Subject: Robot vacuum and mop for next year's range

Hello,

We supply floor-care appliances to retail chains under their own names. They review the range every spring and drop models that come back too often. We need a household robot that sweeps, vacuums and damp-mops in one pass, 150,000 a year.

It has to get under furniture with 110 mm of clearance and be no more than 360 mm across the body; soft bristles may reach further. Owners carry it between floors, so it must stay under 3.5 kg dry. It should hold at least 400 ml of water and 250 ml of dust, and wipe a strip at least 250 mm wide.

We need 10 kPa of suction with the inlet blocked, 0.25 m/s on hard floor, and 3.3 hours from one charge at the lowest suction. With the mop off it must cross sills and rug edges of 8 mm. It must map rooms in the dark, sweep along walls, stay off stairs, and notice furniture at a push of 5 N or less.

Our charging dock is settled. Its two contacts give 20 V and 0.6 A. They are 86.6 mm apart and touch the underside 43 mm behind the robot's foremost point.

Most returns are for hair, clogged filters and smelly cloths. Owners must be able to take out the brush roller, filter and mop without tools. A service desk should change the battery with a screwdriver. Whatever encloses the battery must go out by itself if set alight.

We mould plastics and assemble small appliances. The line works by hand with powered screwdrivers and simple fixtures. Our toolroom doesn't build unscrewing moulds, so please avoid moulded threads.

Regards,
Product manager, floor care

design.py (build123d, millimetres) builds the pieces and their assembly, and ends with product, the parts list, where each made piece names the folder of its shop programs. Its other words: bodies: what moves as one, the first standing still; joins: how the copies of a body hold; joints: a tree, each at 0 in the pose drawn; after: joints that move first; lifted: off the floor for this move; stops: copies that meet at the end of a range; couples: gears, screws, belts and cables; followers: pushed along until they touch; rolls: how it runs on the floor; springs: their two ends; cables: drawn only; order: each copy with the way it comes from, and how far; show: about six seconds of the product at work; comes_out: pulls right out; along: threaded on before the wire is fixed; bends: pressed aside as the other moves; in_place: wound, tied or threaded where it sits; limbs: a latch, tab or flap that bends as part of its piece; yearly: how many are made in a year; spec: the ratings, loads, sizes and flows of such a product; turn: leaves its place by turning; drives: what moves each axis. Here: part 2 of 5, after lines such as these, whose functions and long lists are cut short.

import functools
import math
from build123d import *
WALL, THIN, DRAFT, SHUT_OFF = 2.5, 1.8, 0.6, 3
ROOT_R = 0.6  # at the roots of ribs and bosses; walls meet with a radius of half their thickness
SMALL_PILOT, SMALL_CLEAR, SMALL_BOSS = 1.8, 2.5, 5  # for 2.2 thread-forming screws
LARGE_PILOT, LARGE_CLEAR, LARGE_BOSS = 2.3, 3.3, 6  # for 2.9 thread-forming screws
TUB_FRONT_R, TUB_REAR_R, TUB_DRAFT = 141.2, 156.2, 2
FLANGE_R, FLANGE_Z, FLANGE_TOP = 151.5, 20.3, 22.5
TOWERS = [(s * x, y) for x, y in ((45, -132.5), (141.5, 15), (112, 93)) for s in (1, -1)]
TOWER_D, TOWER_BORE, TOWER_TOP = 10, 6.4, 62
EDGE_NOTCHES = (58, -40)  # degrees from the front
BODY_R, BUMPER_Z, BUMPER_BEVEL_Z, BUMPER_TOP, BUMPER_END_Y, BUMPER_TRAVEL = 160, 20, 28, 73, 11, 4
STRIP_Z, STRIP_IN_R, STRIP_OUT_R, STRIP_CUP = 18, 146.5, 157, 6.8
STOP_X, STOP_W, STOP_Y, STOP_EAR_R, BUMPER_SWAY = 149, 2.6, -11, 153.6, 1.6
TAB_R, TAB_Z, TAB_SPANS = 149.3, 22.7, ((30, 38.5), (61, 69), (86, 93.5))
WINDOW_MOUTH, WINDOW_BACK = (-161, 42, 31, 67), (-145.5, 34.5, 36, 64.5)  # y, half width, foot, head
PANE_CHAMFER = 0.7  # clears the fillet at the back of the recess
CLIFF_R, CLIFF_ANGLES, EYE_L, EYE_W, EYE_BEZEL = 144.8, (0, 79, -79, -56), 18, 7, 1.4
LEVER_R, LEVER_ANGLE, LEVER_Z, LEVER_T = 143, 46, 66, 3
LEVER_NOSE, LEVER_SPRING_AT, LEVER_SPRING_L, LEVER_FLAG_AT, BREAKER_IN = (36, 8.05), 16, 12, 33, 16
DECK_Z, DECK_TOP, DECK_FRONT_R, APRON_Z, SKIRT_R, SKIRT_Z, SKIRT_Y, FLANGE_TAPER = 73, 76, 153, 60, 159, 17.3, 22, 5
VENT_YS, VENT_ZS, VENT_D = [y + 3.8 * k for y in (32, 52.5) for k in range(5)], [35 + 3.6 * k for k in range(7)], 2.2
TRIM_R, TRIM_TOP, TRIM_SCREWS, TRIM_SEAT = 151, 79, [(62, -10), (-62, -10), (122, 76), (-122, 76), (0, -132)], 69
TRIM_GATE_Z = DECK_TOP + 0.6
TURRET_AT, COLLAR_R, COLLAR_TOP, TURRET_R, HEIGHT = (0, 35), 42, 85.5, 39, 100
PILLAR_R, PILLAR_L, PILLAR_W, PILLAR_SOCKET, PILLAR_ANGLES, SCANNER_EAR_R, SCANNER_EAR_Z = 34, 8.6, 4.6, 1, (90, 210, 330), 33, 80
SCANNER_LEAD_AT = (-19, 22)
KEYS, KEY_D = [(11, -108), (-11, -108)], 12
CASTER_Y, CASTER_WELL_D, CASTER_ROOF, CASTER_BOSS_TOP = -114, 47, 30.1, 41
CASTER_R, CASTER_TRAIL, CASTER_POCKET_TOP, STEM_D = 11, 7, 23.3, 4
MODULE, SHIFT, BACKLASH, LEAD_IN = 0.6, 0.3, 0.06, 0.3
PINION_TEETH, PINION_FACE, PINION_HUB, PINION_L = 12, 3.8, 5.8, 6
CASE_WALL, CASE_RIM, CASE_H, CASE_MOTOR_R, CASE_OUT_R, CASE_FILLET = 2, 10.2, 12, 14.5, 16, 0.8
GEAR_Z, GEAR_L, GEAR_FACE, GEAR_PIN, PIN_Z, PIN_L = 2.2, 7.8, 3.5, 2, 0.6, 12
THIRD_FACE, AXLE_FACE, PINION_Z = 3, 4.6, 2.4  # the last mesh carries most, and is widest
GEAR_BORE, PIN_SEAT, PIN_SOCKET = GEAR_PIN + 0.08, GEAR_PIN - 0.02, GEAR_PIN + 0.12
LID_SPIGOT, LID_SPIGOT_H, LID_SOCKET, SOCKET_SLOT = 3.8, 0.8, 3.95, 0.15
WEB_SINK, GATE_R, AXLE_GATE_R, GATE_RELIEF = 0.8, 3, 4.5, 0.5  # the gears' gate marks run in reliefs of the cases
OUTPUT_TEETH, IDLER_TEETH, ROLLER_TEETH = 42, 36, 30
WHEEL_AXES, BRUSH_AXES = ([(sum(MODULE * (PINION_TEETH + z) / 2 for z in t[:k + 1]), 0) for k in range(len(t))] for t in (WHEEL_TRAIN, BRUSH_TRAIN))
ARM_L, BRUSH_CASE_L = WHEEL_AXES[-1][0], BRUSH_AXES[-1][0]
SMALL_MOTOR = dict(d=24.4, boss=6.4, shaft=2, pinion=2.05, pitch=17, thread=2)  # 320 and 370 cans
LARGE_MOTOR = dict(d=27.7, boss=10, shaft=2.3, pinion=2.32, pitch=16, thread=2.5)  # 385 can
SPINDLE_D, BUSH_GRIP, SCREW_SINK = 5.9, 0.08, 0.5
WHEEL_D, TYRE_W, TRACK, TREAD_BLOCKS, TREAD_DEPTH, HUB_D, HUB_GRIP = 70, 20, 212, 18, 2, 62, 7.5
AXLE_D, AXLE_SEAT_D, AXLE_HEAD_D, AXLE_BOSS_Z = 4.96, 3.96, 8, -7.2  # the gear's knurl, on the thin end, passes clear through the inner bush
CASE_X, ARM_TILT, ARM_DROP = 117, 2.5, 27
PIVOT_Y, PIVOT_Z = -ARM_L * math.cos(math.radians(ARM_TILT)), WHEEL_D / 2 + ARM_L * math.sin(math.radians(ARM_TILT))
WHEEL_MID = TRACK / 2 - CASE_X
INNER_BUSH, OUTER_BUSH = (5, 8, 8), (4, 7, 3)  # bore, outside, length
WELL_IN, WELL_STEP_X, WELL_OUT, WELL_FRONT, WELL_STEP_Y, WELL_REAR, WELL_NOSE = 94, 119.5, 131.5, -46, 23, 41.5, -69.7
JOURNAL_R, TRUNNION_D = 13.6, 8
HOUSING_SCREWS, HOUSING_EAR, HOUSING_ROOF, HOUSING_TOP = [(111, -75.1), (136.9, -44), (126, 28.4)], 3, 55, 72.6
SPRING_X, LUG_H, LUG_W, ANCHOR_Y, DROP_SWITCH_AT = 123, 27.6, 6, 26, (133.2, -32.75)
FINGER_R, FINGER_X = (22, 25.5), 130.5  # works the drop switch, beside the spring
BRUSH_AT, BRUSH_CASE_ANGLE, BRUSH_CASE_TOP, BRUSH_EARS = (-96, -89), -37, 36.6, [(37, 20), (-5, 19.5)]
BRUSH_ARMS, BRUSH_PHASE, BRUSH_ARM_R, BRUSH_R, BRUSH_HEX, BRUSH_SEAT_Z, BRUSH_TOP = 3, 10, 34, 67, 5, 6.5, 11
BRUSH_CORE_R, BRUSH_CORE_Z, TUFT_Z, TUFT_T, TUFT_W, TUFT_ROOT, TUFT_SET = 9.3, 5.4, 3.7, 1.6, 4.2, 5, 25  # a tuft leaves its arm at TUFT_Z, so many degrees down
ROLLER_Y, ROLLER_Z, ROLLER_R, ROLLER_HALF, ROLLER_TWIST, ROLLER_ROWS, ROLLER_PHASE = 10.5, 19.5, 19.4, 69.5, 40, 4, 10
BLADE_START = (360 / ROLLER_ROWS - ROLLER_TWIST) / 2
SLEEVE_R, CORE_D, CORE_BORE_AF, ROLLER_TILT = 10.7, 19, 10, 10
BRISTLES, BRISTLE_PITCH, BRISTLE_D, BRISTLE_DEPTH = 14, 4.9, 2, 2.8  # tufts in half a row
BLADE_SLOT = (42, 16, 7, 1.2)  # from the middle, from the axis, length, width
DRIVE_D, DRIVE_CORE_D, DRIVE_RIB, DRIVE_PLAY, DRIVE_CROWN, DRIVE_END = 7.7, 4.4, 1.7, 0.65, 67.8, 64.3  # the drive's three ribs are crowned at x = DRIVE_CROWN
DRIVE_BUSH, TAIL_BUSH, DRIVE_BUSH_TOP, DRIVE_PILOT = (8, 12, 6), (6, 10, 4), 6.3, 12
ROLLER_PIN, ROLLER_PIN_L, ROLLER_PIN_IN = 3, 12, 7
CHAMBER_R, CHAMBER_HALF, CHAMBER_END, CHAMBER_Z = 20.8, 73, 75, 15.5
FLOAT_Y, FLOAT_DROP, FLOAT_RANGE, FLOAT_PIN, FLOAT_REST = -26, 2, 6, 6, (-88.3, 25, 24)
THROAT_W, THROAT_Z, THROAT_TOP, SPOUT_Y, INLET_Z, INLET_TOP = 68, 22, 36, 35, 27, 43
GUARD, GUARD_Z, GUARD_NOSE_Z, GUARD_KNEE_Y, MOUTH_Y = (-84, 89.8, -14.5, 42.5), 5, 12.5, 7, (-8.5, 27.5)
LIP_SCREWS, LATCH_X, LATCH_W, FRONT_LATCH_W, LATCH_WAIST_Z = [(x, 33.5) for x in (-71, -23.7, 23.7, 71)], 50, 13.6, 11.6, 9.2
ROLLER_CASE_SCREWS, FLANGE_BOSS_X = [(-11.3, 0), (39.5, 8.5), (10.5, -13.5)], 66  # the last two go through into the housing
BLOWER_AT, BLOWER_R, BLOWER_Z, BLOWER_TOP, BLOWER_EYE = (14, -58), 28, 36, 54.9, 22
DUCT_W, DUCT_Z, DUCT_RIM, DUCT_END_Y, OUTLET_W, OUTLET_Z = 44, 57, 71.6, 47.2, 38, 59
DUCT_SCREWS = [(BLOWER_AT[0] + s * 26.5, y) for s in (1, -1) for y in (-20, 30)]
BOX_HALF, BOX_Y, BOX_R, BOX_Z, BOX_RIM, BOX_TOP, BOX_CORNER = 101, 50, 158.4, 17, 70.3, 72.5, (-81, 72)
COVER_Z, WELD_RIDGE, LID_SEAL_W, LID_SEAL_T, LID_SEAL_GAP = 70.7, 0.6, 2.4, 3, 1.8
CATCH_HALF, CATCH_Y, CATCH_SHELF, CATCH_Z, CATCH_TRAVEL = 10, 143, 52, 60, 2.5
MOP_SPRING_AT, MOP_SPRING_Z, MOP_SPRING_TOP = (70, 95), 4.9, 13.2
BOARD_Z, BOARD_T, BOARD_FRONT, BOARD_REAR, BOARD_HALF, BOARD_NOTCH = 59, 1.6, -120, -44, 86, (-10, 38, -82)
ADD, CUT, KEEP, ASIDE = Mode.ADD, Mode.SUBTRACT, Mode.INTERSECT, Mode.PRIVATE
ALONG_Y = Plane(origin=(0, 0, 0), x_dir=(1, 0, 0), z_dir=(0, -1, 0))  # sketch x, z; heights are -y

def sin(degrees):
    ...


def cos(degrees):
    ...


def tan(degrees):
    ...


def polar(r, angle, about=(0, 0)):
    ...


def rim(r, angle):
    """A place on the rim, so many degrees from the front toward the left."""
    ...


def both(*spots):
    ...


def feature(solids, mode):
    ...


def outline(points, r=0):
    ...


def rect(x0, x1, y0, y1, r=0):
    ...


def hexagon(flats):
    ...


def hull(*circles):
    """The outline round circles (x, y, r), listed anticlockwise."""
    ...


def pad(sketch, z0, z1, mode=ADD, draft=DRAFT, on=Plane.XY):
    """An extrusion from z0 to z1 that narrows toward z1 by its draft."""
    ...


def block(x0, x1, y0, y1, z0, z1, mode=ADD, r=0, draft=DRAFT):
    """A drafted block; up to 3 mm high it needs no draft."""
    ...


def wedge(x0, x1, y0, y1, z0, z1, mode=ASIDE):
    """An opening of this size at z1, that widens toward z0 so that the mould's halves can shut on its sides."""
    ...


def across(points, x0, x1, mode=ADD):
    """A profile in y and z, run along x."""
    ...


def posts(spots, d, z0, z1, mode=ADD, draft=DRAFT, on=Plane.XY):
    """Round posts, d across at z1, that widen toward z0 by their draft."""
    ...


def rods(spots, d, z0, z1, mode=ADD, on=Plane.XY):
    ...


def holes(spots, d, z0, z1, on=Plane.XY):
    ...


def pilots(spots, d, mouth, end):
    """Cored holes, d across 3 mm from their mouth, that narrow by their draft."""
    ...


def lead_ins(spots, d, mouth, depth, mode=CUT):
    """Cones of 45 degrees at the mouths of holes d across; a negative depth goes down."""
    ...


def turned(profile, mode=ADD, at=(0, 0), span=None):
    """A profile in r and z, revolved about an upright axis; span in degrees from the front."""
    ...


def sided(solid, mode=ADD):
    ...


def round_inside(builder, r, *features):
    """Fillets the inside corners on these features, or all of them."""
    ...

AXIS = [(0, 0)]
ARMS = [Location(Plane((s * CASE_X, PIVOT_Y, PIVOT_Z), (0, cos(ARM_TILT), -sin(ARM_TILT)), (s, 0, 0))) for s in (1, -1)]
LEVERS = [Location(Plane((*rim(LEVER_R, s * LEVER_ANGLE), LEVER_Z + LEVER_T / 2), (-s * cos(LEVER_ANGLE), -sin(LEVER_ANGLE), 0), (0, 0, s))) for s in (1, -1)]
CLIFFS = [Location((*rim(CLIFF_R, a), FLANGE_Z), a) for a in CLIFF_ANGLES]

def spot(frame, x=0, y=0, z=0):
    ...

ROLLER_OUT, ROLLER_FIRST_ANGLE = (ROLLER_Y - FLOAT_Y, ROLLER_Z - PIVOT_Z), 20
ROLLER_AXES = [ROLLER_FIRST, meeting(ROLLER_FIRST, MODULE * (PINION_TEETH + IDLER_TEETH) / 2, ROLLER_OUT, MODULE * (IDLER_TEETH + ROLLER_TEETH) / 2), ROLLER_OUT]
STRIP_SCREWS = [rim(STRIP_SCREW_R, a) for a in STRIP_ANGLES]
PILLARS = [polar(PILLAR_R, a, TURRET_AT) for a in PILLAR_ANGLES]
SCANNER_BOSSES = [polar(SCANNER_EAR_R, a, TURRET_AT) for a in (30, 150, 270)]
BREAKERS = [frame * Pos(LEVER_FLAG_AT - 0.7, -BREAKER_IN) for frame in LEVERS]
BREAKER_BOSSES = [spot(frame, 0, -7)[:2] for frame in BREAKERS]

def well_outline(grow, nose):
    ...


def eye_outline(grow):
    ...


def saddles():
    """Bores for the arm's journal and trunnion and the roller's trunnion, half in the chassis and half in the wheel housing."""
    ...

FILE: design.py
def make_bumper_strip():
    with BuildPart() as strip:
        turned([(STRIP_IN_R, STRIP_Z), (STRIP_OUT_R, STRIP_Z), (STRIP_OUT_R, BUMPER_Z), (STRIP_IN_R, BUMPER_Z)], span=(-100, 100))
        pad(outline([(-STRIP_IN_R + 5, -1), (STRIP_IN_R - 5, -1), (BODY_R, BUMPER_END_Y + 2), (BODY_R, 50), (-BODY_R, 50), (-BODY_R, BUMPER_END_Y + 2)]), 0, 30, CUT, 0)
        feature([pad(rect(-15, 15, -5.6, 8, 4), -5, 0, ASIDE, 0, Plane(frame)) for frame in CLIFFS], CUT)
        holes([rim(TUB_FRONT_R + 2.6, a) for a in EDGE_NOTCHES] + [rim(TUB_FRONT_R + 2.6, s * math.degrees(math.atan2(TOWERS[0][0], -TOWERS[0][1]))) for s in (1, -1)], 9, 0, 30)
        rods(STRIP_SCREWS, STRIP_CUP, BUMPER_Z, TAB_Z)
        sided(block(STOP_X - STOP_W / 2, STOP_X + STOP_W / 2, STOP_Y, STRIP_SCREWS[6][1] - 1, BUMPER_Z, FLANGE_TOP, ASIDE))  # flat-nosed stops
        posts(STRIP_SCREWS, 5, STRIP_Z - 1, TAB_Z - 1.7, CUT)
        holes(STRIP_SCREWS, 3, STRIP_Z, TAB_Z)
    return strip.part


def make_front_window():
    """Lies on z = 0 against the back of the bumper's recess; the dock receiver's band is sunk a little below the rest."""
    _, w, z0, z1 = WINDOW_BACK
    with BuildPart() as pane:
        pad(rect(0.2 - w, w - 0.2, z0 + 0.2, z1 - 0.2, 3.8), 0, 2, draft=0)
        chamfer(pane.edges().group_by(Axis.Z)[0], PANE_CHAMFER)
        pad(rect(2 - w, w - 2, z1 - 7, z1 - 2, 1), 2, 1.2, CUT, 0)
    return pane.part


def make_sensor_window():
    with BuildPart() as cup:
        pad(eye_outline(-0.08), 0, 5, draft=0)
        pad(rect(-EYE_L / 2 - 2, EYE_L / 2 + 2, -2, 2), FLANGE_TOP - FLANGE_Z, FLANGE_TOP - FLANGE_Z + 1.2, draft=0)
        pad(eye_outline(-1.2), 2, 5, CUT, 0)
    return cup.part


def make_bumper_lever():
    """Flat, so that it serves either side; the nose bears on the bumper and the flag breaks a light beam."""
    with BuildPart() as lever:
        with BuildSketch(Plane.XY.offset(-LEVER_T / 2)):
            Circle(4.5)
            add(hull((0, 0, 2.5), (30, 0, 2.5)))
            add(hull((30, 0, 2.5), (*LEVER_NOSE, 2.5)))
            add(rect(LEVER_SPRING_AT - 1.1, LEVER_SPRING_AT + 1.1, -6, 0))
            add(rect(LEVER_FLAG_AT - 0.75, LEVER_FLAG_AT + 0.75, 1.5 - BREAKER_IN, 3))
            Circle(2.35, mode=CUT)
        extrude(amount=LEVER_T)
    return lever.part


# ---------------------------------------------------------------- upper shell

def skirt_solid(inset, top):
    return turned([(0, SKIRT_Z - inset), (SKIRT_R - inset, SKIRT_Z - inset), (SKIRT_R - inset - (top - SKIRT_Z + inset) * tan(DRAFT), top), (0, top)], ASIDE)


def vent_pins():
    return rods([(y, z) for y in VENT_YS for z in VENT_ZS], VENT_D, 135, BODY_R, ASIDE, Plane.YZ)


def box_bay():
    return block(-BOX_HALF - 0.9, BOX_HALF + 0.9, 60, 190, SKIRT_Z - 1, DECK_Z, ASIDE, draft=0.55)


def under_deck(grow):
    """The room inside the deck's front edge, which hangs behind the bumper; from that edge down, the skirt's end flanges taper away."""
    r = DECK_FRONT_R + 0.2 + grow
    return turned([(0, 0), (r + APRON_Z * tan(FLANGE_TAPER), 0), (r, APRON_Z), (r - 1, APRON_Z), (r - 1.2, DECK_Z), (0, DECK_Z)], ASIDE)


def apron_notches():
    """Room in the deck's front edge for the bumper's window and the levers' noses."""
    return [wedge(-48, 48, -170, -135, SKIRT_Z, DECK_Z), *posts([spot(frame, *LEVER_NOSE)[:2] for frame in LEVERS], 24, SKIRT_Z, DECK_Z, ASIDE, SHUT_OFF)]


def make_upper_shell():
    _, lifted = polar(math.hypot(*ROLLER_OUT), math.degrees(math.atan2(ROLLER_OUT[1], ROLLER_OUT[0])) + FLOAT_RANGE, (FLOAT_Y, PIVOT_Z))
    with BuildPart() as shell:
        add(skirt_solid(0, DECK_TOP))
        chamfer(shell.edges().group_by(Axis.Z)[-1], 1.5)
        block(-170, 170, SKIRT_Y - 0.6, 170, SKIRT_Z - 1, DECK_TOP + 1, KEEP)
        add(skirt_solid(WALL, DECK_Z) - block(-170, 170, 0, SKIRT_Y + WALL, DECK_Z, SKIRT_Z - 1, ASIDE), mode=CUT)  # leaves a flange at either end
        round_inside(shell, WALL / 2)
        add(under_deck(0) & block(-170, 170, 0, SKIRT_Y + 2 * WALL, SKIRT_Z - 1, DECK_Z, ASIDE), mode=CUT)
        add(box_bay(), mode=CUT)
        with BuildSketch(mode=ASIDE) as deck:
            add(outline([(0, DECK_TOP), (DECK_FRONT_R, DECK_TOP), (DECK_FRONT_R + 0.2, APRON_Z), (DECK_FRONT_R - THIN, APRON_Z), (DECK_FRONT_R - 2, DECK_Z), (0, DECK_Z)]))
            fillet(deck.vertices().sort_by_distance((DECK_FRONT_R - 2, DECK_Z))[0], WALL / 2)
        turned(deck.sketch, span=(-99, 99))
        turned([(0, DECK_Z), (DECK_FRONT_R - 3, DECK_Z), (DECK_FRONT_R - 3, DECK_TOP), (0, DECK_TOP)])
        feature(apron_notches(), CUT)
        pivots = [spot(frame)[:2] for frame in LEVERS]
        posts(pivots, 7, DECK_Z, LEVER_Z + LEVER_T + 0.1)
        posts(pivots, 4.4, LEVER_Z + LEVER_T + 0.1, LEVER_Z - 0.2)
        seat = -2.5 - LEVER_SPRING_L
        cradle = outline([(LEVER_SPRING_AT + u, seat + v) for u, v in ((-4.4, 5), (-4.4, -1.8), (4.4, -1.8), (4.4, 5), (2.7, 5), (2.7, 0), (-2.7, 0), (-2.7, 5))])
        sided(pad(cradle, DECK_Z - LEVER_Z - LEVER_T / 2, -3.2, ASIDE, DRAFT, Plane(LEVERS[0])))
        posts(BREAKER_BOSSES, SMALL_BOSS, DECK_Z, LEVER_Z + LEVER_T / 2 + 0.75)
        for s in (1, -1):  # ribs keep the light barriers from turning
            sided(pad(rect(s * 3.08, s * 4.4, -9.4, -5), DECK_Z - LEVER_Z - LEVER_T / 2, -0.75, ASIDE, DRAFT, Plane(BREAKERS[0])))
        round_inside(shell, ROOT_R, *posts(TOWERS, LARGE_BOSS, DECK_Z, TOWER_TOP), *posts(TRIM_SCREWS, 8.8, DECK_Z, TRIM_SEAT - 1.6))
        posts(DUCT_SCREWS, SMALL_BOSS, DECK_Z, DUCT_Z + THIN)
        posts(SCANNER_BOSSES, SMALL_BOSS, DECK_TOP, SCANNER_EAR_Z)
        block(BLOWER_AT[0] - OUTLET_W / 2 + 0.45, BLOWER_AT[0] + OUTLET_W / 2 - 0.45, DUCT_END_Y - 2, DUCT_END_Y - 0.15, DECK_Z, DECK_Z - 3)  # backs the duct's seal
        posts(both((DROP_SWITCH_AT[0], DROP_SWITCH_AT[1] - 1.5)), 2.4, DECK_Z, HOUSING_ROOF + SWITCH_T + 0.1)  # keep the drop switches on their pegs
        block(-41, -39, ROLLER_Y - 5, ROLLER_Y + 8, DECK_Z, lifted + CHAMBER_R + 2)  # the roller's upper stop
        posts(TRIM_SCREWS, SMALL_BOSS + 0.4, DECK_TOP, TRIM_SEAT, CUT)
        holes(TRIM_SCREWS, SMALL_CLEAR, 60, DECK_TOP)
        pilots(TOWERS, LARGE_PILOT, TOWER_TOP, DECK_Z)
        pilots(DUCT_SCREWS, SMALL_PILOT, DUCT_Z + THIN, DECK_Z)
        pilots(pivots + BREAKER_BOSSES, SMALL_PILOT, LEVER_Z - 0.2, DECK_Z + 0.9)
        pilots(SCANNER_BOSSES, SMALL_PILOT, SCANNER_EAR_Z, DECK_Z + 0.9)
        holes([SCANNER_LEAD_AT], 12, DECK_Z, DECK_TOP)
        block(-22.2, 22.2, KEYS[0][1] - 10.2, KEYS[0][1] + 10.2, DECK_TOP, DECK_TOP - 0.8, CUT, 5)
        block(-19, 19, KEYS[0][1] - 7.5, KEYS[0][1] + 7.5, DECK_TOP, DECK_Z, CUT, 4)
        block(-6.4, 6.4, CATCH_Y + 2, CATCH_Y + 6.1, DECK_TOP, DECK_Z, CUT)  # the box's catch
        pins = vent_pins()
        feature(pins + [pin.mirror(Plane.YZ) for pin in pins], CUT)
    return shell.part


def collar(inset):
    return turned([(0, DECK_TOP), (COLLAR_R - inset, DECK_TOP), (COLLAR_R - inset - 0.5, COLLAR_TOP - inset - 0.8), (COLLAR_R - inset - 1.3, COLLAR_TOP - inset), (0, COLLAR_TOP - inset)], ASIDE, TURRET_AT)


def pillar_plans(grow):
    """The turret's pillars are deep toward its axis, where they hide no more of the scanner's view."""
    reach, r = (PILLAR_L - PILLAR_W) / 2, PILLAR_W / 2 + grow
    return [hull((*polar(-reach, a, at), r), (*polar(reach, a, at), r)) for a, at in zip(PILLAR_ANGLES, PILLARS)]


def trim_gate_relief():
    """Keeps the gate's mark, at the rear edge, off the deck."""
    return pad(rect(-14, 14, TRIM_R - 5, TRIM_R + 30), DECK_TOP, TRIM_GATE_Z, ASIDE, 45)


def make_trim_lid():
    with BuildPart() as lid:
        turned([(0, DECK_TOP), (TRIM_R, DECK_TOP), (TRIM_R, TRIM_TOP - 0.8), (TRIM_R - 2, TRIM_TOP), (0, TRIM_TOP)])
        add(collar(0))
        feature([collar(THIN), trim_gate_relief()], CUT)
        holes([TURRET_AT], 58, DECK_TOP, COLLAR_TOP)
        for seat, socket in zip(pillar_plans(0.6), pillar_plans(-0.05)):  # sockets take a knock off the screws
            pad(seat, COLLAR_TOP - THIN, COLLAR_TOP - THIN - PILLAR_SOCKET, draft=0)
            pad(socket, COLLAR_TOP, COLLAR_TOP - PILLAR_SOCKET, CUT, 0)
        holes(PILLARS, SMALL_CLEAR, DECK_TOP, COLLAR_TOP)
        holes(KEYS, KEY_D + 0.5, DECK_TOP, TRIM_TOP)
        posts(TRIM_SCREWS, SMALL_BOSS, DECK_TOP, TRIM_SEAT)
        pilots(TRIM_SCREWS, SMALL_PILOT, TRIM_SEAT, DECK_TOP)
    return lid.part


def make_turret_cover():
    with BuildPart() as cover:
        turned([(0, HEIGHT), (TURRET_R - 0.1, HEIGHT), (TURRET_R, HEIGHT - 5), (0, HEIGHT - 5)], at=TURRET_AT)
        fillet(cover.edges().group_by(Axis.Z)[-1], 2)
        posts([TURRET_AT], 2 * (TURRET_R - 2), HEIGHT - 5, HEIGHT - THIN, CUT)
        for plan, root in zip(pillar_plans(0), pillar_plans(1)):
            pad(plan, HEIGHT - THIN, COLLAR_TOP - PILLAR_SOCKET)
            add(pad(root, HEIGHT - THIN, HEIGHT - THIN - 1.2, ASIDE, 45) & rods([TURRET_AT], 2 * (TURRET_R - 1), 0, HEIGHT, ASIDE))
        pilots(PILLARS, SMALL_PILOT, COLLAR_TOP - PILLAR_SOCKET, HEIGHT - 4)
    return cover.part


def make_keypad():
    """Two keys on a thin web; their stems stand over the board's switches."""
    with BuildPart() as keypad:
        block(-22, 22, KEYS[0][1] - 10, KEYS[0][1] + 10, DECK_TOP - 0.8, DECK_TOP, r=5)
        rods(KEYS, KEY_D, DECK_TOP, TRIM_TOP + 0.4)
        posts(KEYS, 4, DECK_TOP - 0.8, BOARD_Z + BOARD_T + 5.2)
    return keypad.part


# ---------------------------------------------------------------- gears and gearcases

@functools.cache
def teeth(count, shift):
    """An involute spur gear, 20 degrees, with a tooth on +x."""
    pitch, involute = MODULE * count / 2, lambda a: math.degrees(math.tan(a) - a)
    base, tip, root = pitch * cos(20), pitch + MODULE * (1 + shift), pitch - MODULE * (1.25 - shift)
    start = max(base, root)
    half = lambda r: math.degrees((math.pi / 2 + 2 * shift * tan(20) - BACKLASH / MODULE) / count) + involute(math.radians(20)) - involute(math.acos(base / max(r, base)))
    step = 360 / count
    with BuildLine() as tooth:
        for s in (-1, 1):
            ThreePointArc(*[polar(r, s * half(r)) for r in (start, (start + tip) / 2, tip)])
        Line(polar(tip, -half(tip)), polar(tip, half(tip)))
        gap = [polar(start, half(start)), polar(root, half(start)), polar(root, step - half(start)), polar(start, step - half(start))]
        Polyline(*(gap if root < base else gap[1:3]))
    return Face(Wire([edge.rotate(Axis.Z, step * k) for k in range(count) for edge in tooth.edges()]))


def gear_wheel(count, z, shift=-SHIFT, hub=8, face=GEAR_FACE):
    """A toothed rim on a thinner web."""
    pad(teeth(count, shift), z, z + face, draft=0)
    inside = MODULE * (count / 2 - 1.25 + shift) - 1.7
    if inside > hub / 2 + 1.2:
        feature([turned([(hub / 2, low), (inside, low), (inside, low + WEB_SINK), (hub / 2, low + WEB_SINK)], ASIDE) for low in (z, z + face - WEB_SINK)], CUT)


def gear_bore(d):
    holes(AXIS, d, 0, GEAR_L)
    lead_ins(AXIS, d, 0, LEAD_IN)
    lead_ins(AXIS, d, GEAR_L, -LEAD_IN)


def cluster_gear(count, face=GEAR_FACE):
    with BuildPart() as gear:
        gear_wheel(count, 0, hub=9, face=face)
        pad(teeth(PINION_TEETH, SHIFT), face, GEAR_L, draft=0)
        gear_bore(GEAR_BORE)
    return gear.part


def make_gear_24():
    return cluster_gear(24)


def make_gear_30():
    return cluster_gear(30)


def make_gear_36():
    return cluster_gear(36, THIRD_FACE)


def make_idler_gear():
    with BuildPart() as gear:
        gear_wheel(IDLER_TEETH, 0)
        posts(AXIS, 5, GEAR_FACE, GEAR_L)
        gear_bore(GEAR_BORE)
    return gear.part


def make_axle_gear():
    with BuildPart() as gear:
        gear_wheel(OUTPUT_TEETH, 0, hub=2 * AXLE_GATE_R + 2, face=AXLE_FACE)
        posts(AXIS, 8, AXLE_FACE, GEAR_L)
        gear_bore(AXLE_SEAT_D - 0.04)
    return gear.part


def make_brush_gear():
    """The side brush's output gear, with its spindle and hexagon post."""
    shoulder, end = BRUSH_CASE_TOP - BRUSH_TOP, BRUSH_CASE_TOP - BRUSH_SEAT_Z
    with BuildPart() as gear:
        gear_wheel(OUTPUT_TEETH, GEAR_Z)
        posts(AXIS, 8, GEAR_Z + GEAR_FACE, GEAR_Z + GEAR_L)
        rods(AXIS, SPINDLE_D, 0, GEAR_Z)
        posts(AXIS, SPINDLE_D - 0.3, GEAR_Z + GEAR_L, shoulder, draft=0.55)
        pad(hexagon(BRUSH_HEX - 0.2), shoulder, end)  # carries the torque, so that the screw only holds the brush on
        pilots(AXIS, 2.6, 0, end - 10)
        pilots(AXIS, SMALL_PILOT, end, end - 8)
    return gear.part


TAIL_END = CASE_RIM + TAIL_BUSH[2] - 0.7


def drive_ribs(width, z0, z1):
    """The roller's drive: three ribs on a round core, or their slots in the cap, which are wider by their play."""
    with BuildPart() as ribs:
        posts(AXIS, DRIVE_CORE_D + width - DRIVE_RIB, z0, z1)
        with PolarLocations(0, 3):
            block(0, DRIVE_D, -width / 2, width / 2, z0, z1)
    return ribs.part


def make_roller_gear():
    """The roller's output gear, with two journals and the ribbed spigot, whose taper lets the roller tilt in and out."""
    high, root, crown, end = GEAR_Z + GEAR_L - GEAR_FACE, -THIN - 1, DRIVE_CROWN - CHAMBER_END, DRIVE_END - CHAMBER_END
    with BuildPart() as gear:
        add(drive_ribs(DRIVE_RIB, root, end))
        turned([(0, root), (DRIVE_D / 2 + 0.04, root), (DRIVE_D / 2 - 0.01, crown), (DRIVE_D / 2 - DRIVE_PLAY, end + 0.8), (1.4, end), (0, end)], KEEP)
        gear_wheel(ROLLER_TEETH, high, SHIFT, DRIVE_BUSH[1])
        rods(AXIS, TAIL_BUSH[0] - 0.08, GEAR_Z + GEAR_L, TAIL_END)
        chamfer(gear.edges().group_by(Axis.Z)[-1], LEAD_IN)
        posts(AXIS, DRIVE_BUSH[0] - 0.22, high, root, draft=0.55)
        pilots(AXIS, 2.6, TAIL_END, -1.5)
    return gear.part


def pinion_bore(gear, motor):
    holes(AXIS, motor["pinion"], 0, PINION_L)  # bonded with retaining compound
    chamfer(gear.faces().sort_by(Axis.Z)[0].inner_wires().edges(), LEAD_IN)


def make_motor_pinion():
    with BuildPart() as gear:
        pad(teeth(PINION_TEETH, SHIFT), 0, PINION_FACE, draft=0)
        rods(AXIS, PINION_HUB, PINION_FACE, PINION_L)
        pinion_bore(gear, SMALL_MOTOR)
    return gear.part


def make_roller_pinion():
    with BuildPart() as gear:
        pad(teeth(PINION_TEETH, SHIFT), 0, PINION_L, draft=0)
        pinion_bore(gear, LARGE_MOTOR)
    return gear.part


def arm_plan(inset, length=ARM_L):
    return hull((0, 0, CASE_MOTOR_R - inset), (length, 0, CASE_OUT_R - inset))


def brush_case_plan(inset):
    return arm_plan(inset, BRUSH_CASE_L)


def roller_case_plan(inset):
    return hull((0, 0, CASE_MOTOR_R - inset), (*ROLLER_OUT, 12.2 - inset), (*ROLLER_CASE_SCREWS[1], 3.6 - inset), (*ROLLER_AXES[0], 13.8 - inset))


def lid_screws(length):
    return [(-11.3, 0), (length - 9.7, 13), (length - 9.7, -13)]


def motor_screws(motor, angle=0):
    return [polar(s * motor["pitch"] / 2, angle + 90) for s in (1, -1)]


def gate_reliefs(axes, z):
    feature([turned(rect(GATE_R - 1, GATE_R + 1, z, z + GATE_RELIEF), ASIDE, at) for at in axes[:-1]], CUT)


def case_tray(case, plan, axes, screws, motor, angle=0):
    """The tray of a gearcase, with its motor seat, seats for the pressed pins, and screw bosses, two of which centre the lid."""
    pad(plan(0), CASE_RIM, 0)
    round_inside(case, CASE_FILLET, pad(plan(1.6), CASE_RIM, CASE_WALL, CUT))
    posts(screws, 4.4, CASE_WALL, CASE_RIM)
    r, top = LID_SPIGOT / 2, CASE_RIM + LID_SPIGOT_H
    feature([turned([(0, CASE_RIM), (r, CASE_RIM), (r, top - LEAD_IN), (r - LEAD_IN, top), (0, top)], ASIDE, at) for at in screws[:2]], ADD)
    pilots(screws, SMALL_PILOT, top, 0)
    holes(axes[:-1], PIN_SEAT, PIN_Z, CASE_WALL)
    gate_reliefs(axes, CASE_WALL - GATE_RELIEF)
    holes(AXIS, motor["boss"] + 0.1, 0, CASE_WALL)
    holes(motor_screws(motor, angle), motor["thread"] + 0.3, 0, CASE_WALL)


def spigot_sockets(screws, grow=0):
    """The socket behind the motor is a slot, so that case and lid may shrink unequally."""
    (x, y), d, top = screws[0], LID_SOCKET + grow, CASE_RIM + LID_SPIGOT_H + grow
    return [pad(hull((x - SOCKET_SLOT, y, d / 2), (x + SOCKET_SLOT, y, d / 2)), CASE_RIM, top, ASIDE, 0), *rods(screws[1:], d, CASE_RIM, top, ASIDE)]


def lid_plate(plan, axes, screws):
    pad(plan(0), CASE_RIM, CASE_H, draft=0)
    holes(screws, SMALL_CLEAR, CASE_RIM, CASE_H)
    feature(spigot_sockets(screws), CUT)
    rods(axes[:-1], 4.4, CASE_H, PIN_Z + PIN_L + 1.2)  # blind bosses shut the gear pins in
    holes(axes[:-1], PIN_SOCKET, CASE_RIM, PIN_Z + PIN_L + 0.2)
    lead_ins(axes[:-1], PIN_SOCKET, CASE_RIM, 0.5)
    gate_reliefs(axes, CASE_RIM)


def bush_seat(at, bush, mouth, way):
    """A bore that grips a bush, from its mouth up (1) or down (-1)."""
    holes([at], bush[1] - BUSH_GRIP, mouth, mouth + way * bush[2])
    lead_ins([at], bush[1] - BUSH_GRIP, mouth, way * LEAD_IN)


def motor_trunnion(d, shoulder, end):
    """A hollow trunnion on a lid, on the motor's axis."""
    posts(AXIS, d + 2.4, CASE_H, shoulder)
    rods(AXIS, d, shoulder, end)
    pilots(AXIS, d - 3.4, end, CASE_H)


# ---------------------------------------------------------------- wheel modules

def make_left_gearcase():
    journal = WELL_IN + 0.6 - CASE_X
    with BuildPart() as case:
        case_tray(case, arm_plan, WHEEL_AXES, lid_screws(ARM_L), SMALL_MOTOR)
        bore = SMALL_MOTOR["d"] / 2 + 0.2
        turned([(bore, 0), (CASE_MOTOR_R - 0.15, 0), (CASE_MOTOR_R - 0.4, journal), (JOURNAL_R, journal), (JOURNAL_R - 0.03, journal - 2.9), (bore + 0.25, journal - 2.9)])
        round_inside(case, CASE_FILLET, rods(AXIS, 2 * bore, 0, -1, ASIDE), posts(WHEEL_AXES[-1:], 11.4, 0, AXLE_BOSS_Z))
        bush_seat(WHEEL_AXES[-1], INNER_BUSH, CASE_WALL, -1)  # the bush lies between this shoulder and the axle gear
        holes(WHEEL_AXES[-1:], AXLE_D + 0.6, AXLE_BOSS_Z, CASE_WALL)
        round_inside(case, CASE_FILLET, pad(rect(-LUG_W / 2, LUG_W / 2, CASE_MOTOR_R - 1.2, LUG_H + 3, 0.5), SPRING_X - CASE_X + 1.5, SPRING_X - CASE_X - 1.5, draft=0))
        block(0, LUG_W / 2, *FINGER_R, SPRING_X - CASE_X + 1.5, FINGER_X - CASE_X)
        holes([(0, LUG_H)], 2.4, 0, CASE_RIM)  # the spring's eye
    return case.part


def make_right_gearcase():
    with BuildPart() as case:
        add(mirror(make_left_gearcase(), Plane.XZ, mode=ASIDE))
    return case.part


def make_gearcase_lid():
    with BuildPart() as lid:
        lid_plate(arm_plan, WHEEL_AXES, lid_screws(ARM_L))
        motor_trunnion(TRUNNION_D, WELL_OUT - CASE_X, WELL_OUT - CASE_X + 2.6)
        rods(WHEEL_AXES[-1:], 11.4, CASE_H, CASE_RIM + 4)
        bush_seat(WHEEL_AXES[-1], OUTER_BUSH, CASE_RIM, 1)
        lead_ins(WHEEL_AXES[-1:], OUTER_BUSH[1] - BUSH_GRIP, CASE_RIM + GATE_RELIEF, LEAD_IN)
        holes(WHEEL_AXES[-1:], AXLE_SEAT_D + 0.6, CASE_RIM, CASE_RIM + 4)
        holes(WHEEL_AXES[-1:], 2 * AXLE_GATE_R + 2, CASE_RIM, CASE_RIM + GATE_RELIEF)
    return lid.part


def hub_body():
    return posts(AXIS, HUB_D, WHEEL_MID + TYRE_W / 2, WHEEL_MID - TYRE_W / 2, ASIDE)


def make_wheel_hub():
    back, front = WHEEL_MID - TYRE_W / 2, WHEEL_MID + TYRE_W / 2
    with BuildPart() as hub:
        add(hub_body())
        posts(AXIS, HUB_D - 2 * WALL, front, back + WALL, CUT, 1.5)
        round_inside(hub, WALL / 2)
        posts(AXIS, 10, back + WALL, AXLE_BOSS_Z - 0.3)
        turned([(6.6, back + WALL), (8.4, back + WALL), (8.2, front - 0.5), (6.8, front - 0.5)])  # hair labyrinth round the bush
        with PolarLocations(0, 6):
            block(7.4, HUB_D / 2 - 1, -0.8, 0.8, back + WALL, front - 6)
        round_inside(hub, ROOT_R)
        holes(AXIS, AXLE_D - 0.04, back, front)
        posts(AXIS, AXLE_D + 0.4, AXLE_BOSS_Z - 0.3, back + HUB_GRIP, CUT)
        lead_ins(AXIS, AXLE_D - 0.04, back, LEAD_IN)
    return hub.part


def make_tyre():
    step, root, tip = 360 / TREAD_BLOCKS, WHEEL_D / 2 - TREAD_DEPTH, WHEEL_D / 2
    with BuildPart() as tyre:
        for s in (1, -1):
            with BuildSketch(mode=ASIDE) as row:
                with BuildLine():
                    for k in range(TREAD_BLOCKS):
                        a = step * (k + s / 4)
                        ThreePointArc(polar(tip, a - 0.29 * step), polar(tip, a), polar(tip, a + 0.29 * step))
                        Polyline(polar(tip, a + 0.29 * step), polar(root, a + 0.33 * step), polar(root, a + 0.67 * step), polar(tip, a + 0.71 * step))
                make_face()
            pad(row.sketch, WHEEL_MID, WHEEL_MID + s * TYRE_W / 2)
        add(hub_body(), mode=CUT)
    return tyre.part


AXLE_HEAD_Z, AXLE_END_Z = WHEEL_MID - TYRE_W / 2, CASE_RIM + 3.8
AXLE_PROFILE = [(0, AXLE_HEAD_Z - 1.4), (AXLE_HEAD_D / 2, AXLE_HEAD_Z - 1.4), (AXLE_HEAD_D / 2, AXLE_HEAD_Z), (AXLE_D / 2, AXLE_HEAD_Z), (AXLE_D / 2, GEAR_Z - 0.2), (AXLE_D / 2 - 0.2, GEAR_Z),
                (AXLE_SEAT_D / 2, GEAR_Z), (AXLE_SEAT_D / 2, AXLE_END_Z - 0.4), (AXLE_SEAT_D / 2 - 0.4, AXLE_END_Z), (0, AXLE_END_Z)]


def make_wheel_axle():
    """Knurled under the hub and under the gear; the knurls are left out."""
    with BuildPart() as axle:
        turned(AXLE_PROFILE)
    return axle.part


def housing_body(inset):
    """The wheel housing's box and its hump over the tyre."""
    top, z = HOUSING_TOP - inset * 0.75, HOUSING_ROOF - inset
    with BuildPart() as body:
        block(WELL_IN - 2.2 + inset, CASE_X + 2.6 - inset, -60, 60, PIVOT_Z, top + 1)
        across([(inset * 0.4 - 37, HOUSING_ROOF - inset), (inset * 0.4 - 37, z - 2), (38 - inset * 0.4, z - 2), (38 - inset * 0.4, z), (20 - inset * 0.4, top), (inset * 0.4 - 19, top)], 80, 140, KEEP)
        pad(outline(well_outline(2.2 - inset, WELL_NOSE - 2.1 + inset)), PIVOT_Z, z)
    return body.part


SPRING_FROM = spot(ARMS[0], LUG_W / 2, LUG_H, SPRING_X - CASE_X)


def lug_lane():
    """The slot in the roof for the arm's lug, and the open corner ahead of it."""
    return [block(CASE_X - 0.7, WELL_OUT + 0.1, WELL_NOSE - 1, -37, PIVOT_Z, HOUSING_ROOF, ASIDE, 2), wedge(CASE_X - 0.6, WELL_OUT + 4, WELL_NOSE - 4, PIVOT_Y - 8, PIVOT_Z, HOUSING_ROOF)]

def make_left_wheel_housing():
    x, y = DROP_SWITCH_AT
    with BuildPart() as housing:
        add(housing_body(0))
        fillet(housing.edges().filter_by_position(Axis.Z, HOUSING_ROOF + 1, HOUSING_TOP).filter_by_position(Axis.X, WELL_IN, WELL_OUT), 3)
        round_inside(housing, 1)
        fillet(housing.faces().sort_by(Axis.X)[0].edges().filter_by_position(Axis.Z, HOUSING_ROOF - 1, HOUSING_TOP), 3)
        add(housing_body(0) & block(WELL_IN - 3, WELL_IN + 2, WELL_NOSE - 3, PIVOT_Y + JOURNAL_R + 2, PIVOT_Z, HOUSING_ROOF + 1, ASIDE))  # the arch over the journal keeps its full depth
        round_inside(housing, ROOT_R, block(CASE_X - 3.6, CASE_X - 1.2, WELL_NOSE - 1, -28, HOUSING_ROOF - 1, HOUSING_ROOF + 12))  # rib along the lug's lane
        round_inside(housing, ROOT_R, block(CASE_X + 1, WELL_OUT + 1, -1, 1, HOUSING_ROOF - 1, HOUSING_ROOF + 5))  # rib over the upper stop
        round_inside(housing, ROOT_R, block(SPRING_X - 1, SPRING_X + 1, ANCHOR_Y - 13, ANCHOR_Y - 2.5, HOUSING_ROOF - 1, SPRING_FROM[2] - 4))  # gusset of the spring's post
        block(CASE_X - 1, SPRING_X + 3, ANCHOR_Y - 3.5, ANCHOR_Y - 1, HOUSING_ROOF - 1, SPRING_FROM[2] + 3)  # the spring's post, tied to the hump
        block(SPRING_X - 0.6, SPRING_X + 0.6, ANCHOR_Y - 5, ANCHOR_Y, SPRING_FROM[2] + 3, SPRING_FROM[2], CUT)  # notch for the spring's hook
        shelf = block(WELL_OUT + 1, x + 5.8, y - 3.5, y + 3.5, PIVOT_Z, HOUSING_ROOF)  # hollow shelf for the drop switch
        round_inside(housing, ROOT_R, shelf, block(WELL_OUT + 2.2, x + 4.2, y - 1.9, y + 1.9, PIVOT_Z, HOUSING_ROOF - 2, CUT))
        rods([(x + u, y) for u in (-3.25, 3.25)], 1.85, HOUSING_ROOF - 1, HOUSING_ROOF + 4)
        for (x, y), (dx, dy) in zip(HOUSING_SCREWS, ((0, 1), (-1, 0), (0, -1))):
            pad(hull((x, y, 3.4), (x + dx, y + dy, 3.4)), PIVOT_Z, PIVOT_Z + HOUSING_EAR, draft=0)
        round_inside(housing, 1, feature(housing_body(2), CUT))
        feature(lug_lane(), CUT)
        block(CASE_X + 7, CASE_X + 11, -1, 1, HOUSING_ROOF - 1, WHEEL_D / 2 + CASE_OUT_R + 0.02)  # the arm's upper stop
        feature(saddles(), CUT)
        holes(HOUSING_SCREWS, LARGE_CLEAR, PIVOT_Z, PIVOT_Z + HOUSING_EAR)
    return housing.part


def make_right_wheel_housing():
    with BuildPart() as housing:
        add(mirror(make_left_wheel_housing(), Plane.YZ, mode=ASIDE))
    return housing.part


def coil(outer, wire, length):
    """A spring as fitted; its turns and hooks are left out."""
    with BuildPart() as spring:
        rods(AXIS, outer, 0, length)
        holes(AXIS, outer - 2 * wire, 0, length)
    return spring.part


SUSPENSION_SPRING = dict(outer=6.4, wire=0.7, length=round(ANCHOR_Y - 3.4 - SPRING_FROM[1] - 0.15, 1))  # its hooks reach on into the eye of the lug and behind the post
BUMPER_SPRING = dict(outer=5, wire=0.5, length=LEVER_SPRING_L)
CATCH_SPRING = dict(outer=6, wire=0.5, length=COVER_Z - THIN - CATCH_SHELF)
MOP_SPRING = dict(outer=8, wire=0.5, length=round(MOP_SPRING_TOP - MOP_SPRING_Z, 1))


def make_suspension_spring():
    return coil(**SUSPENSION_SPRING)


def make_bumper_spring():
    return coil(**BUMPER_SPRING)


def make_catch_spring():
    return coil(**CATCH_SPRING)


def make_mop_spring():
    return coil(**MOP_SPRING)


# ---------------------------------------------------------------- caster

def caster_bowl(inset):
    r = CASTER_WELL_D / 2 - 1 - inset
    with BuildSketch() as section:
        with BuildLine():
            Polyline((r - 0.2, 18), (r, 27), (0, 27), (0, 5 + inset), (8, 5 + inset))
            RadiusArc((8, 5 + inset), (r - 0.2, 18), inset - 14.5)
        make_face()
    return turned(section.sketch, ASIDE)


def caster_pocket(grow):
    return posts([(0, -CASTER_TRAIL)], 2 * (CASTER_R + 1 + grow), 0, CASTER_POCKET_TOP + grow, ASIDE)


def make_caster_cup():
    with BuildPart() as cup:
        add(caster_bowl(0))
        add(caster_bowl(THIN), mode=CUT)
        add(caster_pocket(THIN))
        block(-6, 6, -25, -15, 0, CASTER_POCKET_TOP + THIN)
        block(-22, 22, -CASTER_TRAIL - 2.1, -CASTER_TRAIL + 2.1, 0, CASTER_R + 2.6)
        add(caster_bowl(0), mode=KEEP)
        add(block(-0.35, 0.35, 0, 25, 0, 15, ASIDE, draft=0) - caster_bowl(0.4), mode=CUT)  # seam
        posts(AXIS, 8, CASTER_POCKET_TOP + 1, CASTER_ROOF - 0.05)
        add(caster_pocket(0), mode=CUT)
        holes(AXIS, STEM_D - 0.04, CASTER_POCKET_TOP - 1, CASTER_ROOF)
        holes([(-CASTER_TRAIL, CASTER_R)], GEAR_PIN - 0.04, -30, 30, Plane.YZ)
    return cup.part


def make_caster_roller():
    """A ball with cored sides, about its axis z."""
    with BuildPart() as roller:
        Sphere(CASTER_R)
        rods(AXIS, 30, -8, 8, KEEP)
        for s in (1, -1):
            turned([(2.7, s * 1.1), (6.5, s * 1.1), (6.7, s * 9), (2.55, s * 9)], CUT)
            turned([(0, s * 7), (2.58, s * 7), (2.5, s * 11.3), (0, s * 11.3)])
            posts(AXIS, GEAR_PIN + 0.15, s * 12, 0, CUT)
    return roller.part


STEM_END, CLIP_Z, CLIP_GROOVE, CLIP_SLOT = CASTER_BOSS_TOP + 2.6, CASTER_BOSS_TOP + 0.2, 3.2, 0.65  # for a DIN 6799 clip
STEM_PROFILE = [(0, CASTER_POCKET_TOP - 1.2), (3.2, CASTER_POCKET_TOP - 1.2), (3.2, CASTER_POCKET_TOP), (STEM_D / 2, CASTER_POCKET_TOP), (STEM_D / 2, STEM_END - 0.4), (STEM_D / 2 - 0.4, STEM_END), (0, STEM_END)]


def make_caster_stem():
    """Knurled in the cup; the knurl is left out."""
    with BuildPart() as stem:
        turned(STEM_PROFILE)
        turned(rect(CLIP_GROOVE / 2, STEM_D, CLIP_Z, CLIP_Z + CLIP_SLOT), CUT)
    return stem.part


# ---------------------------------------------------------------- side brush

def make_brush_gearcase():
    with BuildPart() as case:
        for x, y in BRUSH_EARS:
            pad(hull((x, y, 3.6), (x + 1 + 2 * (x < 0), y - 8, 5)), CASE_RIM - 2, CASE_RIM, draft=0)
        case_tray(case, brush_case_plan, BRUSH_AXES, lid_screws(BRUSH_CASE_L), SMALL_MOTOR)
        holes(BRUSH_AXES[-1:], SPINDLE_D + 0.2, 0, CASE_WALL)
        holes(BRUSH_EARS, LARGE_CLEAR, 0, CASE_RIM)
    return case.part


BRUSH_BUSH_Z = CASE_RIM


def make_brush_gearcase_lid():
    with BuildPart() as lid:
        lid_plate(brush_case_plan, BRUSH_AXES, lid_screws(BRUSH_CASE_L))
        posts(BRUSH_AXES[-1:], 13.4, CASE_H, BRUSH_BUSH_Z + 7.5)
        posts(BRUSH_AXES[-1:], 10 - BUSH_GRIP, CASE_RIM, BRUSH_BUSH_Z + 6, CUT)
        lead_ins(BRUSH_AXES[-1:], 10, CASE_RIM, LEAD_IN)
        holes(BRUSH_AXES[-1:], SPINDLE_D + 0.6, CASE_RIM, BRUSH_BUSH_Z + 8)
    return lid.part


BRUSH_UNDERSIDE = [(0, 3), (6, 3), (11, 4.4), (BRUSH_ARM_R - 5.5, 4.4), (BRUSH_ARM_R, TUFT_Z - 1.8)]
BRUSH_ARM_TOP = [(BRUSH_ARM_R, TUFT_Z + 1.8), (BRUSH_ARM_R - 4.5, 7.6), (0, 7.6)]
TUFT_BEND_R = (TUFT_Z - TUFT_T / 2) / (1 - cos(TUFT_SET))
TUFT_LINE = [polar(TUFT_ROOT, 180 - TUFT_SET, (BRUSH_ARM_R, TUFT_Z)), (BRUSH_ARM_R, TUFT_Z), (BRUSH_ARM_R + TUFT_BEND_R * sin(TUFT_SET), TUFT_T / 2), (BRUSH_R, TUFT_T / 2)]


def make_brush_hub():
    """The hard core of the side brush; three stubs key the soft arms."""
    with BuildPart() as hub:
        turned([*BRUSH_UNDERSIDE[:2], (BRUSH_CORE_R, 3.9), (BRUSH_CORE_R, BRUSH_CORE_Z), (BRUSH_CORE_R - 0.1, BRUSH_TOP), (0, BRUSH_TOP)])
        with PolarLocations(0, BRUSH_ARMS):
            block(BRUSH_CORE_R - 1, BRUSH_CORE_R + 4, -2, 2, BRUSH_CORE_Z, BRUSH_CORE_Z + 1.2)
        turned([(4.6, BRUSH_TOP), (7.6, BRUSH_TOP), (7.5, BRUSH_SEAT_Z), (4.7, BRUSH_SEAT_Z)], CUT)
        pad(hexagon(BRUSH_HEX), BRUSH_TOP, BRUSH_SEAT_Z, CUT)
        holes(AXIS, 5, 0, BRUSH_SEAT_Z - 1.5)
        holes(AXIS, SMALL_CLEAR, 0, BRUSH_TOP)
    return hub.part


def make_brush_tuft():
    """Straight when free; drawn as the floor bends it."""
    with BuildPart() as tuft:
        with BuildLine(Plane.XZ) as path:
            Line(*TUFT_LINE[:2])
            RadiusArc(*TUFT_LINE[1:3], -TUFT_BEND_R)
            Line(*TUFT_LINE[2:])
        with BuildSketch(Plane(path.line @ 0, (0, 1, 0), path.line % 0)):
            Rectangle(TUFT_W, TUFT_T)
        sweep(path=path.line)
    return tuft.part


def brush_inserts():
    return [make_brush_hub(), *[Rot(0, 0, 360 * k / BRUSH_ARMS) * make_brush_tuft() for k in range(BRUSH_ARMS)]]


def make_brush_arms():
    """Soft, so that they bend over a threshold; moulded over the hub and the tufts' roots."""
    inserts = brush_inserts()
    with BuildPart() as arms:
        with PolarLocations(0, BRUSH_ARMS):
            pad(outline([(6, -3.9), (BRUSH_ARM_R + 1, -3.3), (BRUSH_ARM_R + 1, 3.3), (6, 3.9)]), 0, 9)
        turned([(0, 0), (BRUSH_ARM_R, 0), *BRUSH_ARM_TOP], KEEP)
        turned([(0, 0), (11.2, 0), (10.9, BRUSH_TOP), (0, BRUSH_TOP)])
        turned([*BRUSH_UNDERSIDE, (BRUSH_ARM_R, 20), (0, 20)], KEEP)
        holes(AXIS, 2 * BRUSH_CORE_R - 1, 0, BRUSH_TOP)
        feature(inserts, CUT)
    return arms.part


# ---------------------------------------------------------------- roller

def chamber(grow, half):
    """A half-round over the roller on two upright walls."""
    r = CHAMBER_R + grow
    with BuildSketch() as section:
        with BuildLine():
            start, end = polar(r, 2, (ROLLER_Y, ROLLER_Z)), polar(r, 178, (ROLLER_Y, ROLLER_Z))
            ThreePointArc(start, (ROLLER_Y, ROLLER_Z + r), end)
            Polyline(end, (end[0] - 0.15, CHAMBER_Z), (start[0] + 0.15, CHAMBER_Z), start)
        make_face()
    return pad(section.sketch, -half, half, ASIDE, 0, Plane.YZ)


def chamber_room():
    return chamber(0, CHAMBER_END) & block(-CHAMBER_HALF, CHAMBER_HALF, -40, 60, CHAMBER_Z - 1, 60, ASIDE)


def throat_opening():
    return pad(rect(-THROAT_W / 2, THROAT_W / 2, THROAT_Z, THROAT_TOP, 2), -SPOUT_Y - 1, -ROLLER_Y - 4, ASIDE, DRAFT, ALONG_Y)


ROLLER_FLANGE_SCREWS = [(FLOAT_Y + u, PIVOT_Z + v) for u, v in ROLLER_CASE_SCREWS[1:]]
BLOCK_W, FRONT_CATCH, REAR_CATCH = 11, (GUARD[2] + 1.7, 26, 1), (37, CHAMBER_Z + 2, -1)  # a ledge: y, z, and the way that its barb points


def bearing_slot():
    return pad(rect(ROLLER_Y - BLOCK_W / 2 - 0.1, ROLLER_Y + BLOCK_W / 2 + 0.1, CHAMBER_Z - 1, ROLLER_Z + BLOCK_W / 2), -CHAMBER_END - 4, -CHAMBER_HALF + 1, ASIDE, 0, Plane.YZ)


def spindle_slot():
    return pad(hull(*[(ROLLER_Y, z, DRIVE_PILOT / 2 + 0.05) for z in (ROLLER_Z, CHAMBER_Z - 1)]), CHAMBER_HALF - 1, CHAMBER_END + 1, ASIDE, 0, Plane.YZ)


def flange_pilots():
    return posts(ROLLER_FLANGE_SCREWS, SMALL_PILOT - 0.1, CHAMBER_END, FLANGE_BOSS_X + 1.2, ASIDE, on=Plane.YZ)


def make_roller_housing():
    z, rear = CHAMBER_Z, ROLLER_Y + CHAMBER_R + 2.2
    with BuildPart() as housing:
        block(-CHAMBER_END, CHAMBER_END, -40, 40, z, 52, draft=0)
        block(-CHAMBER_HALF - 0.2, CHAMBER_HALF + 0.2, -50, 50, 52, z - 1, CUT)
        hood = feature(chamber(2, CHAMBER_END - 1), ADD)
        round_inside(housing, 1)
        left = across([(-19, z), (-18.8, 24.5), (-14, 28.5), (9, 50), (18, 50), (rear - 0.2, 24), (rear, z)], CHAMBER_END - 5, CHAMBER_END, ASIDE)
        right = across([(GUARD[2] + 2, z), (FLOAT_Y - 5.2, PIVOT_Z - 5), (FLOAT_Y - 5.1, PIVOT_Z + 3), (FLOAT_Y - 2, PIVOT_Z + 5.5), (ROLLER_Y + 8, PIVOT_Z + 5.5), (rear - 0.2, 28), (rear, z)], -CHAMBER_END, 5 - CHAMBER_END, ASIDE)
        add(hood + left + right, mode=KEEP)  # trims the end plates
        round_inside(housing, 1, block(-THROAT_W / 2 - 3.4, THROAT_W / 2 + 3.4, ROLLER_Y + 4, SPOUT_Y + 0.5, z, THROAT_TOP + 3))
        block(-THROAT_W, THROAT_W, SPOUT_Y, SPOUT_Y + 1, z, THROAT_TOP + 3, CUT, draft=0)  # flat seat for the throat
        sided(block(LATCH_X - 8, LATCH_X + 8, rear - 1.5, REAR_CATCH[0], z, REAR_CATCH[1], ASIDE))
        sided(block(LATCH_X - 8, LATCH_X + 8, FRONT_CATCH[0] - 0.1, FRONT_CATCH[0] + 2.3, z, FRONT_CATCH[1], ASIDE))
        block(CHAMBER_HALF - 6, CHAMBER_HALF, rear - 1.5, REAR_CATCH[0], z, REAR_CATCH[1])  # takes the gate, clear of the latches
        for (y, top), foot in zip(ROLLER_FLANGE_SCREWS, (ROLLER_Z + CHAMBER_R, z)):  # bosses for the drive's screws
            block(FLANGE_BOSS_X, CHAMBER_END - 0.5, y - 2.7, y + 2.7, foot, top + 2.6)
        holes([(FLOAT_Y, PIVOT_Z)], LARGE_MOTOR["d"] + 0.8, FLANGE_BOSS_X - 1, CHAMBER_END, Plane.YZ)  # clears the motor
        # right end: trunnion, bearing seat and rest
        round_inside(housing, 1, posts([(FLOAT_Y, PIVOT_Z)], FLOAT_PIN + 2, -CHAMBER_END, 2.7 - WELL_IN, on=Plane.YZ))
        rods([(FLOAT_Y, PIVOT_Z)], FLOAT_PIN, 2.7 - WELL_IN, -WELL_IN - 0.3, on=Plane.YZ)
        posts([(FLOAT_Y, PIVOT_Z)], 2.6, -WELL_IN - 1, -CHAMBER_END, CUT, on=Plane.YZ)
        pad(rect(FLOAT_REST[1] - 4, FLOAT_REST[1] + 4, FLOAT_REST[2] - 0.13, FLOAT_REST[2] + 2.6), -CHAMBER_END, FLOAT_REST[0] - 2, on=Plane.YZ)
        pad(rect(ROLLER_Y - 8, ROLLER_Y + 8, z, ROLLER_Z + 8), -CHAMBER_END, -CHAMBER_END - 3, draft=0, on=Plane.YZ)
        round_inside(housing, 1, feature(chamber_room(), CUT))
        add(throat_opening(), mode=CUT)
        add(bearing_slot(), mode=CUT)
        add(spindle_slot(), mode=CUT)
        feature(flange_pilots(), CUT)
    return housing.part


def make_roller_gearcase():
    with BuildPart() as case:
        case_tray(case, roller_case_plan, ROLLER_AXES, ROLLER_CASE_SCREWS, LARGE_MOTOR, ROLLER_FIRST_ANGLE)
        posts([ROLLER_OUT], DRIVE_BUSH[1] + 3.4, CASE_WALL, DRIVE_BUSH_TOP)
        rods([ROLLER_OUT], DRIVE_PILOT, 0, -THIN)  # centres the case in the housing, and keeps dust off the bush
        bush_seat(ROLLER_OUT, DRIVE_BUSH, DRIVE_BUSH_TOP, -1)
        holes([ROLLER_OUT], DRIVE_BUSH[0] + 0.4, -THIN, CASE_WALL)
        pilots(ROLLER_CASE_SCREWS[1:], SMALL_CLEAR, CASE_RIM + LID_SPIGOT_H, 0)
        holes(motor_screws(LARGE_MOTOR, ROLLER_FIRST_ANGLE), 5.3, CASE_WALL - SCREW_SINK, CASE_WALL)
    return case.part


def make_roller_gearcase_lid():
    with BuildPart() as lid:
        lid_plate(roller_case_plan, ROLLER_AXES, ROLLER_CASE_SCREWS)
        motor_trunnion(FLOAT_PIN, WELL_IN - 2.7 - CHAMBER_END, WELL_IN + 0.3 - CHAMBER_END)
        posts([ROLLER_OUT], TAIL_BUSH[1] + 3.4, CASE_H, CASE_RIM + TAIL_BUSH[2] + 1)
        bush_seat(ROLLER_OUT, TAIL_BUSH, CASE_RIM, 1)
    return lid.part


BRISTLE_ANGLE = BLADE_START + 180 / ROLLER_ROWS
BRISTLE_SEATS = [Location(Plane((*polar(CORE_D / 2, angle), s * z), z_dir=(*polar(1, angle), 0))) for row in range(ROLLER_ROWS) for z in (BRISTLE_PITCH * (k + 0.5) for k in range(BRISTLES))
                 for angle in [BRISTLE_ANGLE + 360 * row / ROLLER_ROWS + ROLLER_TWIST * z / ROLLER_HALF] for s in (1, -1)]


def make_roller_core():
    """A rigid tube, drilled along four V-shaped rows for the bristles."""
    with BuildPart() as core:
        rods(AXIS, CORE_D, -ROLLER_HALF, ROLLER_HALF)
        pad(hexagon(CORE_BORE_AF), -ROLLER_HALF, ROLLER_HALF, CUT, 0)
        feature([rods(AXIS, BRISTLE_D, -BRISTLE_DEPTH, 1, ASIDE, Plane(seat)) for seat in BRISTLE_SEATS], CUT)
    return core.part


def vee(sketch, half, mode=ADD):
    """A section twisted from the middle toward both ends, so that it forms a V."""
    side = Solid.extrude_linear_with_rotation(sketch.face(), (0, 0, 0), (0, 0, half), ROLLER_TWIST * half / ROLLER_HALF)
    return feature([side, side.mirror(Plane.XY)], mode)


def blade_section():
    with BuildSketch() as section:
        Circle(SLEEVE_R)
        with PolarLocations(0, ROLLER_ROWS, BLADE_START):
            Polygon((SLEEVE_R - 1, -1), (ROLLER_R, -0.5), (ROLLER_R, 0.5), (SLEEVE_R - 1, 1), align=None)
    return section.sketch


def make_roller_blades(bored=True):
    """A sleeve with four slotted blades; lanes between them leave the core bare for the bristles."""
    along, r, length, width = BLADE_SLOT
    lane = vee(outline([(CORE_D / 2 - 0.6, -1.5), (SLEEVE_R + 0.3, -1.85), (SLEEVE_R + 0.3, 1.85), (CORE_D / 2 - 0.6, 1.5)]), BRISTLE_PITCH * BRISTLES - 1, ASIDE)
    slot = Location((0, 0, along - length / 2), ROLLER_TWIST * (along - length / 2) / ROLLER_HALF) * vee(rect(r - width / 2, r + width / 2, -2, 2), length, ASIDE)[0]
    with BuildPart() as blades:
        vee(blade_section(), ROLLER_HALF)
        with PolarLocations(0, ROLLER_ROWS, BRISTLE_ANGLE):
            feature(lane, CUT)
        with PolarLocations(0, ROLLER_ROWS, BLADE_START):
            feature([slot, slot.mirror(Plane.XY)], CUT)
        if bored:
            holes(AXIS, CORE_D, -ROLLER_HALF - 1, ROLLER_HALF + 1)
    return blades.part


def roller_cap():
    """A hair shield on z = 0 with a hexagon plug under it."""
    rods(AXIS, 30, 0, THIN)
    pad(hexagon(CORE_BORE_AF + 0.1), 0, -3, draft=0)
    pad(hexagon(CORE_BORE_AF + 0.1), -3, -8)


def make_drive_cap():
    with BuildPart() as cap:
        roller_cap()
        r = DRIVE_D / 2 + 0.15
        flared = turned([(0, THIN), (r + DRIVE_PLAY, THIN), (r, DRIVE_CROWN + 0.4 - ROLLER_HALF), (r - 0.07, -8), (0, -8)], ASIDE)
        add(drive_ribs(DRIVE_RIB + 2 * DRIVE_PLAY, THIN, -8) & flared, mode=CUT)
        lead_ins(AXIS, DRIVE_CORE_D + 2 * DRIVE_PLAY, THIN, -1.2)
    return cap.part


def make_idle_cap():
    with BuildPart() as cap:
        roller_cap()
        holes(AXIS, ROLLER_PIN - 0.04, THIN - ROLLER_PIN_IN, THIN)
    return cap.part


def make_bearing_block():
    with BuildPart() as bearing:
        block(-7.5, 7.5, -7.5, 7.5, 0, 1, r=2)
        block(-BLOCK_W / 2, BLOCK_W / 2, -BLOCK_W / 2, BLOCK_W / 2, 1, 6, r=1)
        holes(AXIS, 6 - BUSH_GRIP, 0, 4)
        holes(AXIS, ROLLER_PIN + 0.6, 0, 5.05)
    return bearing.part
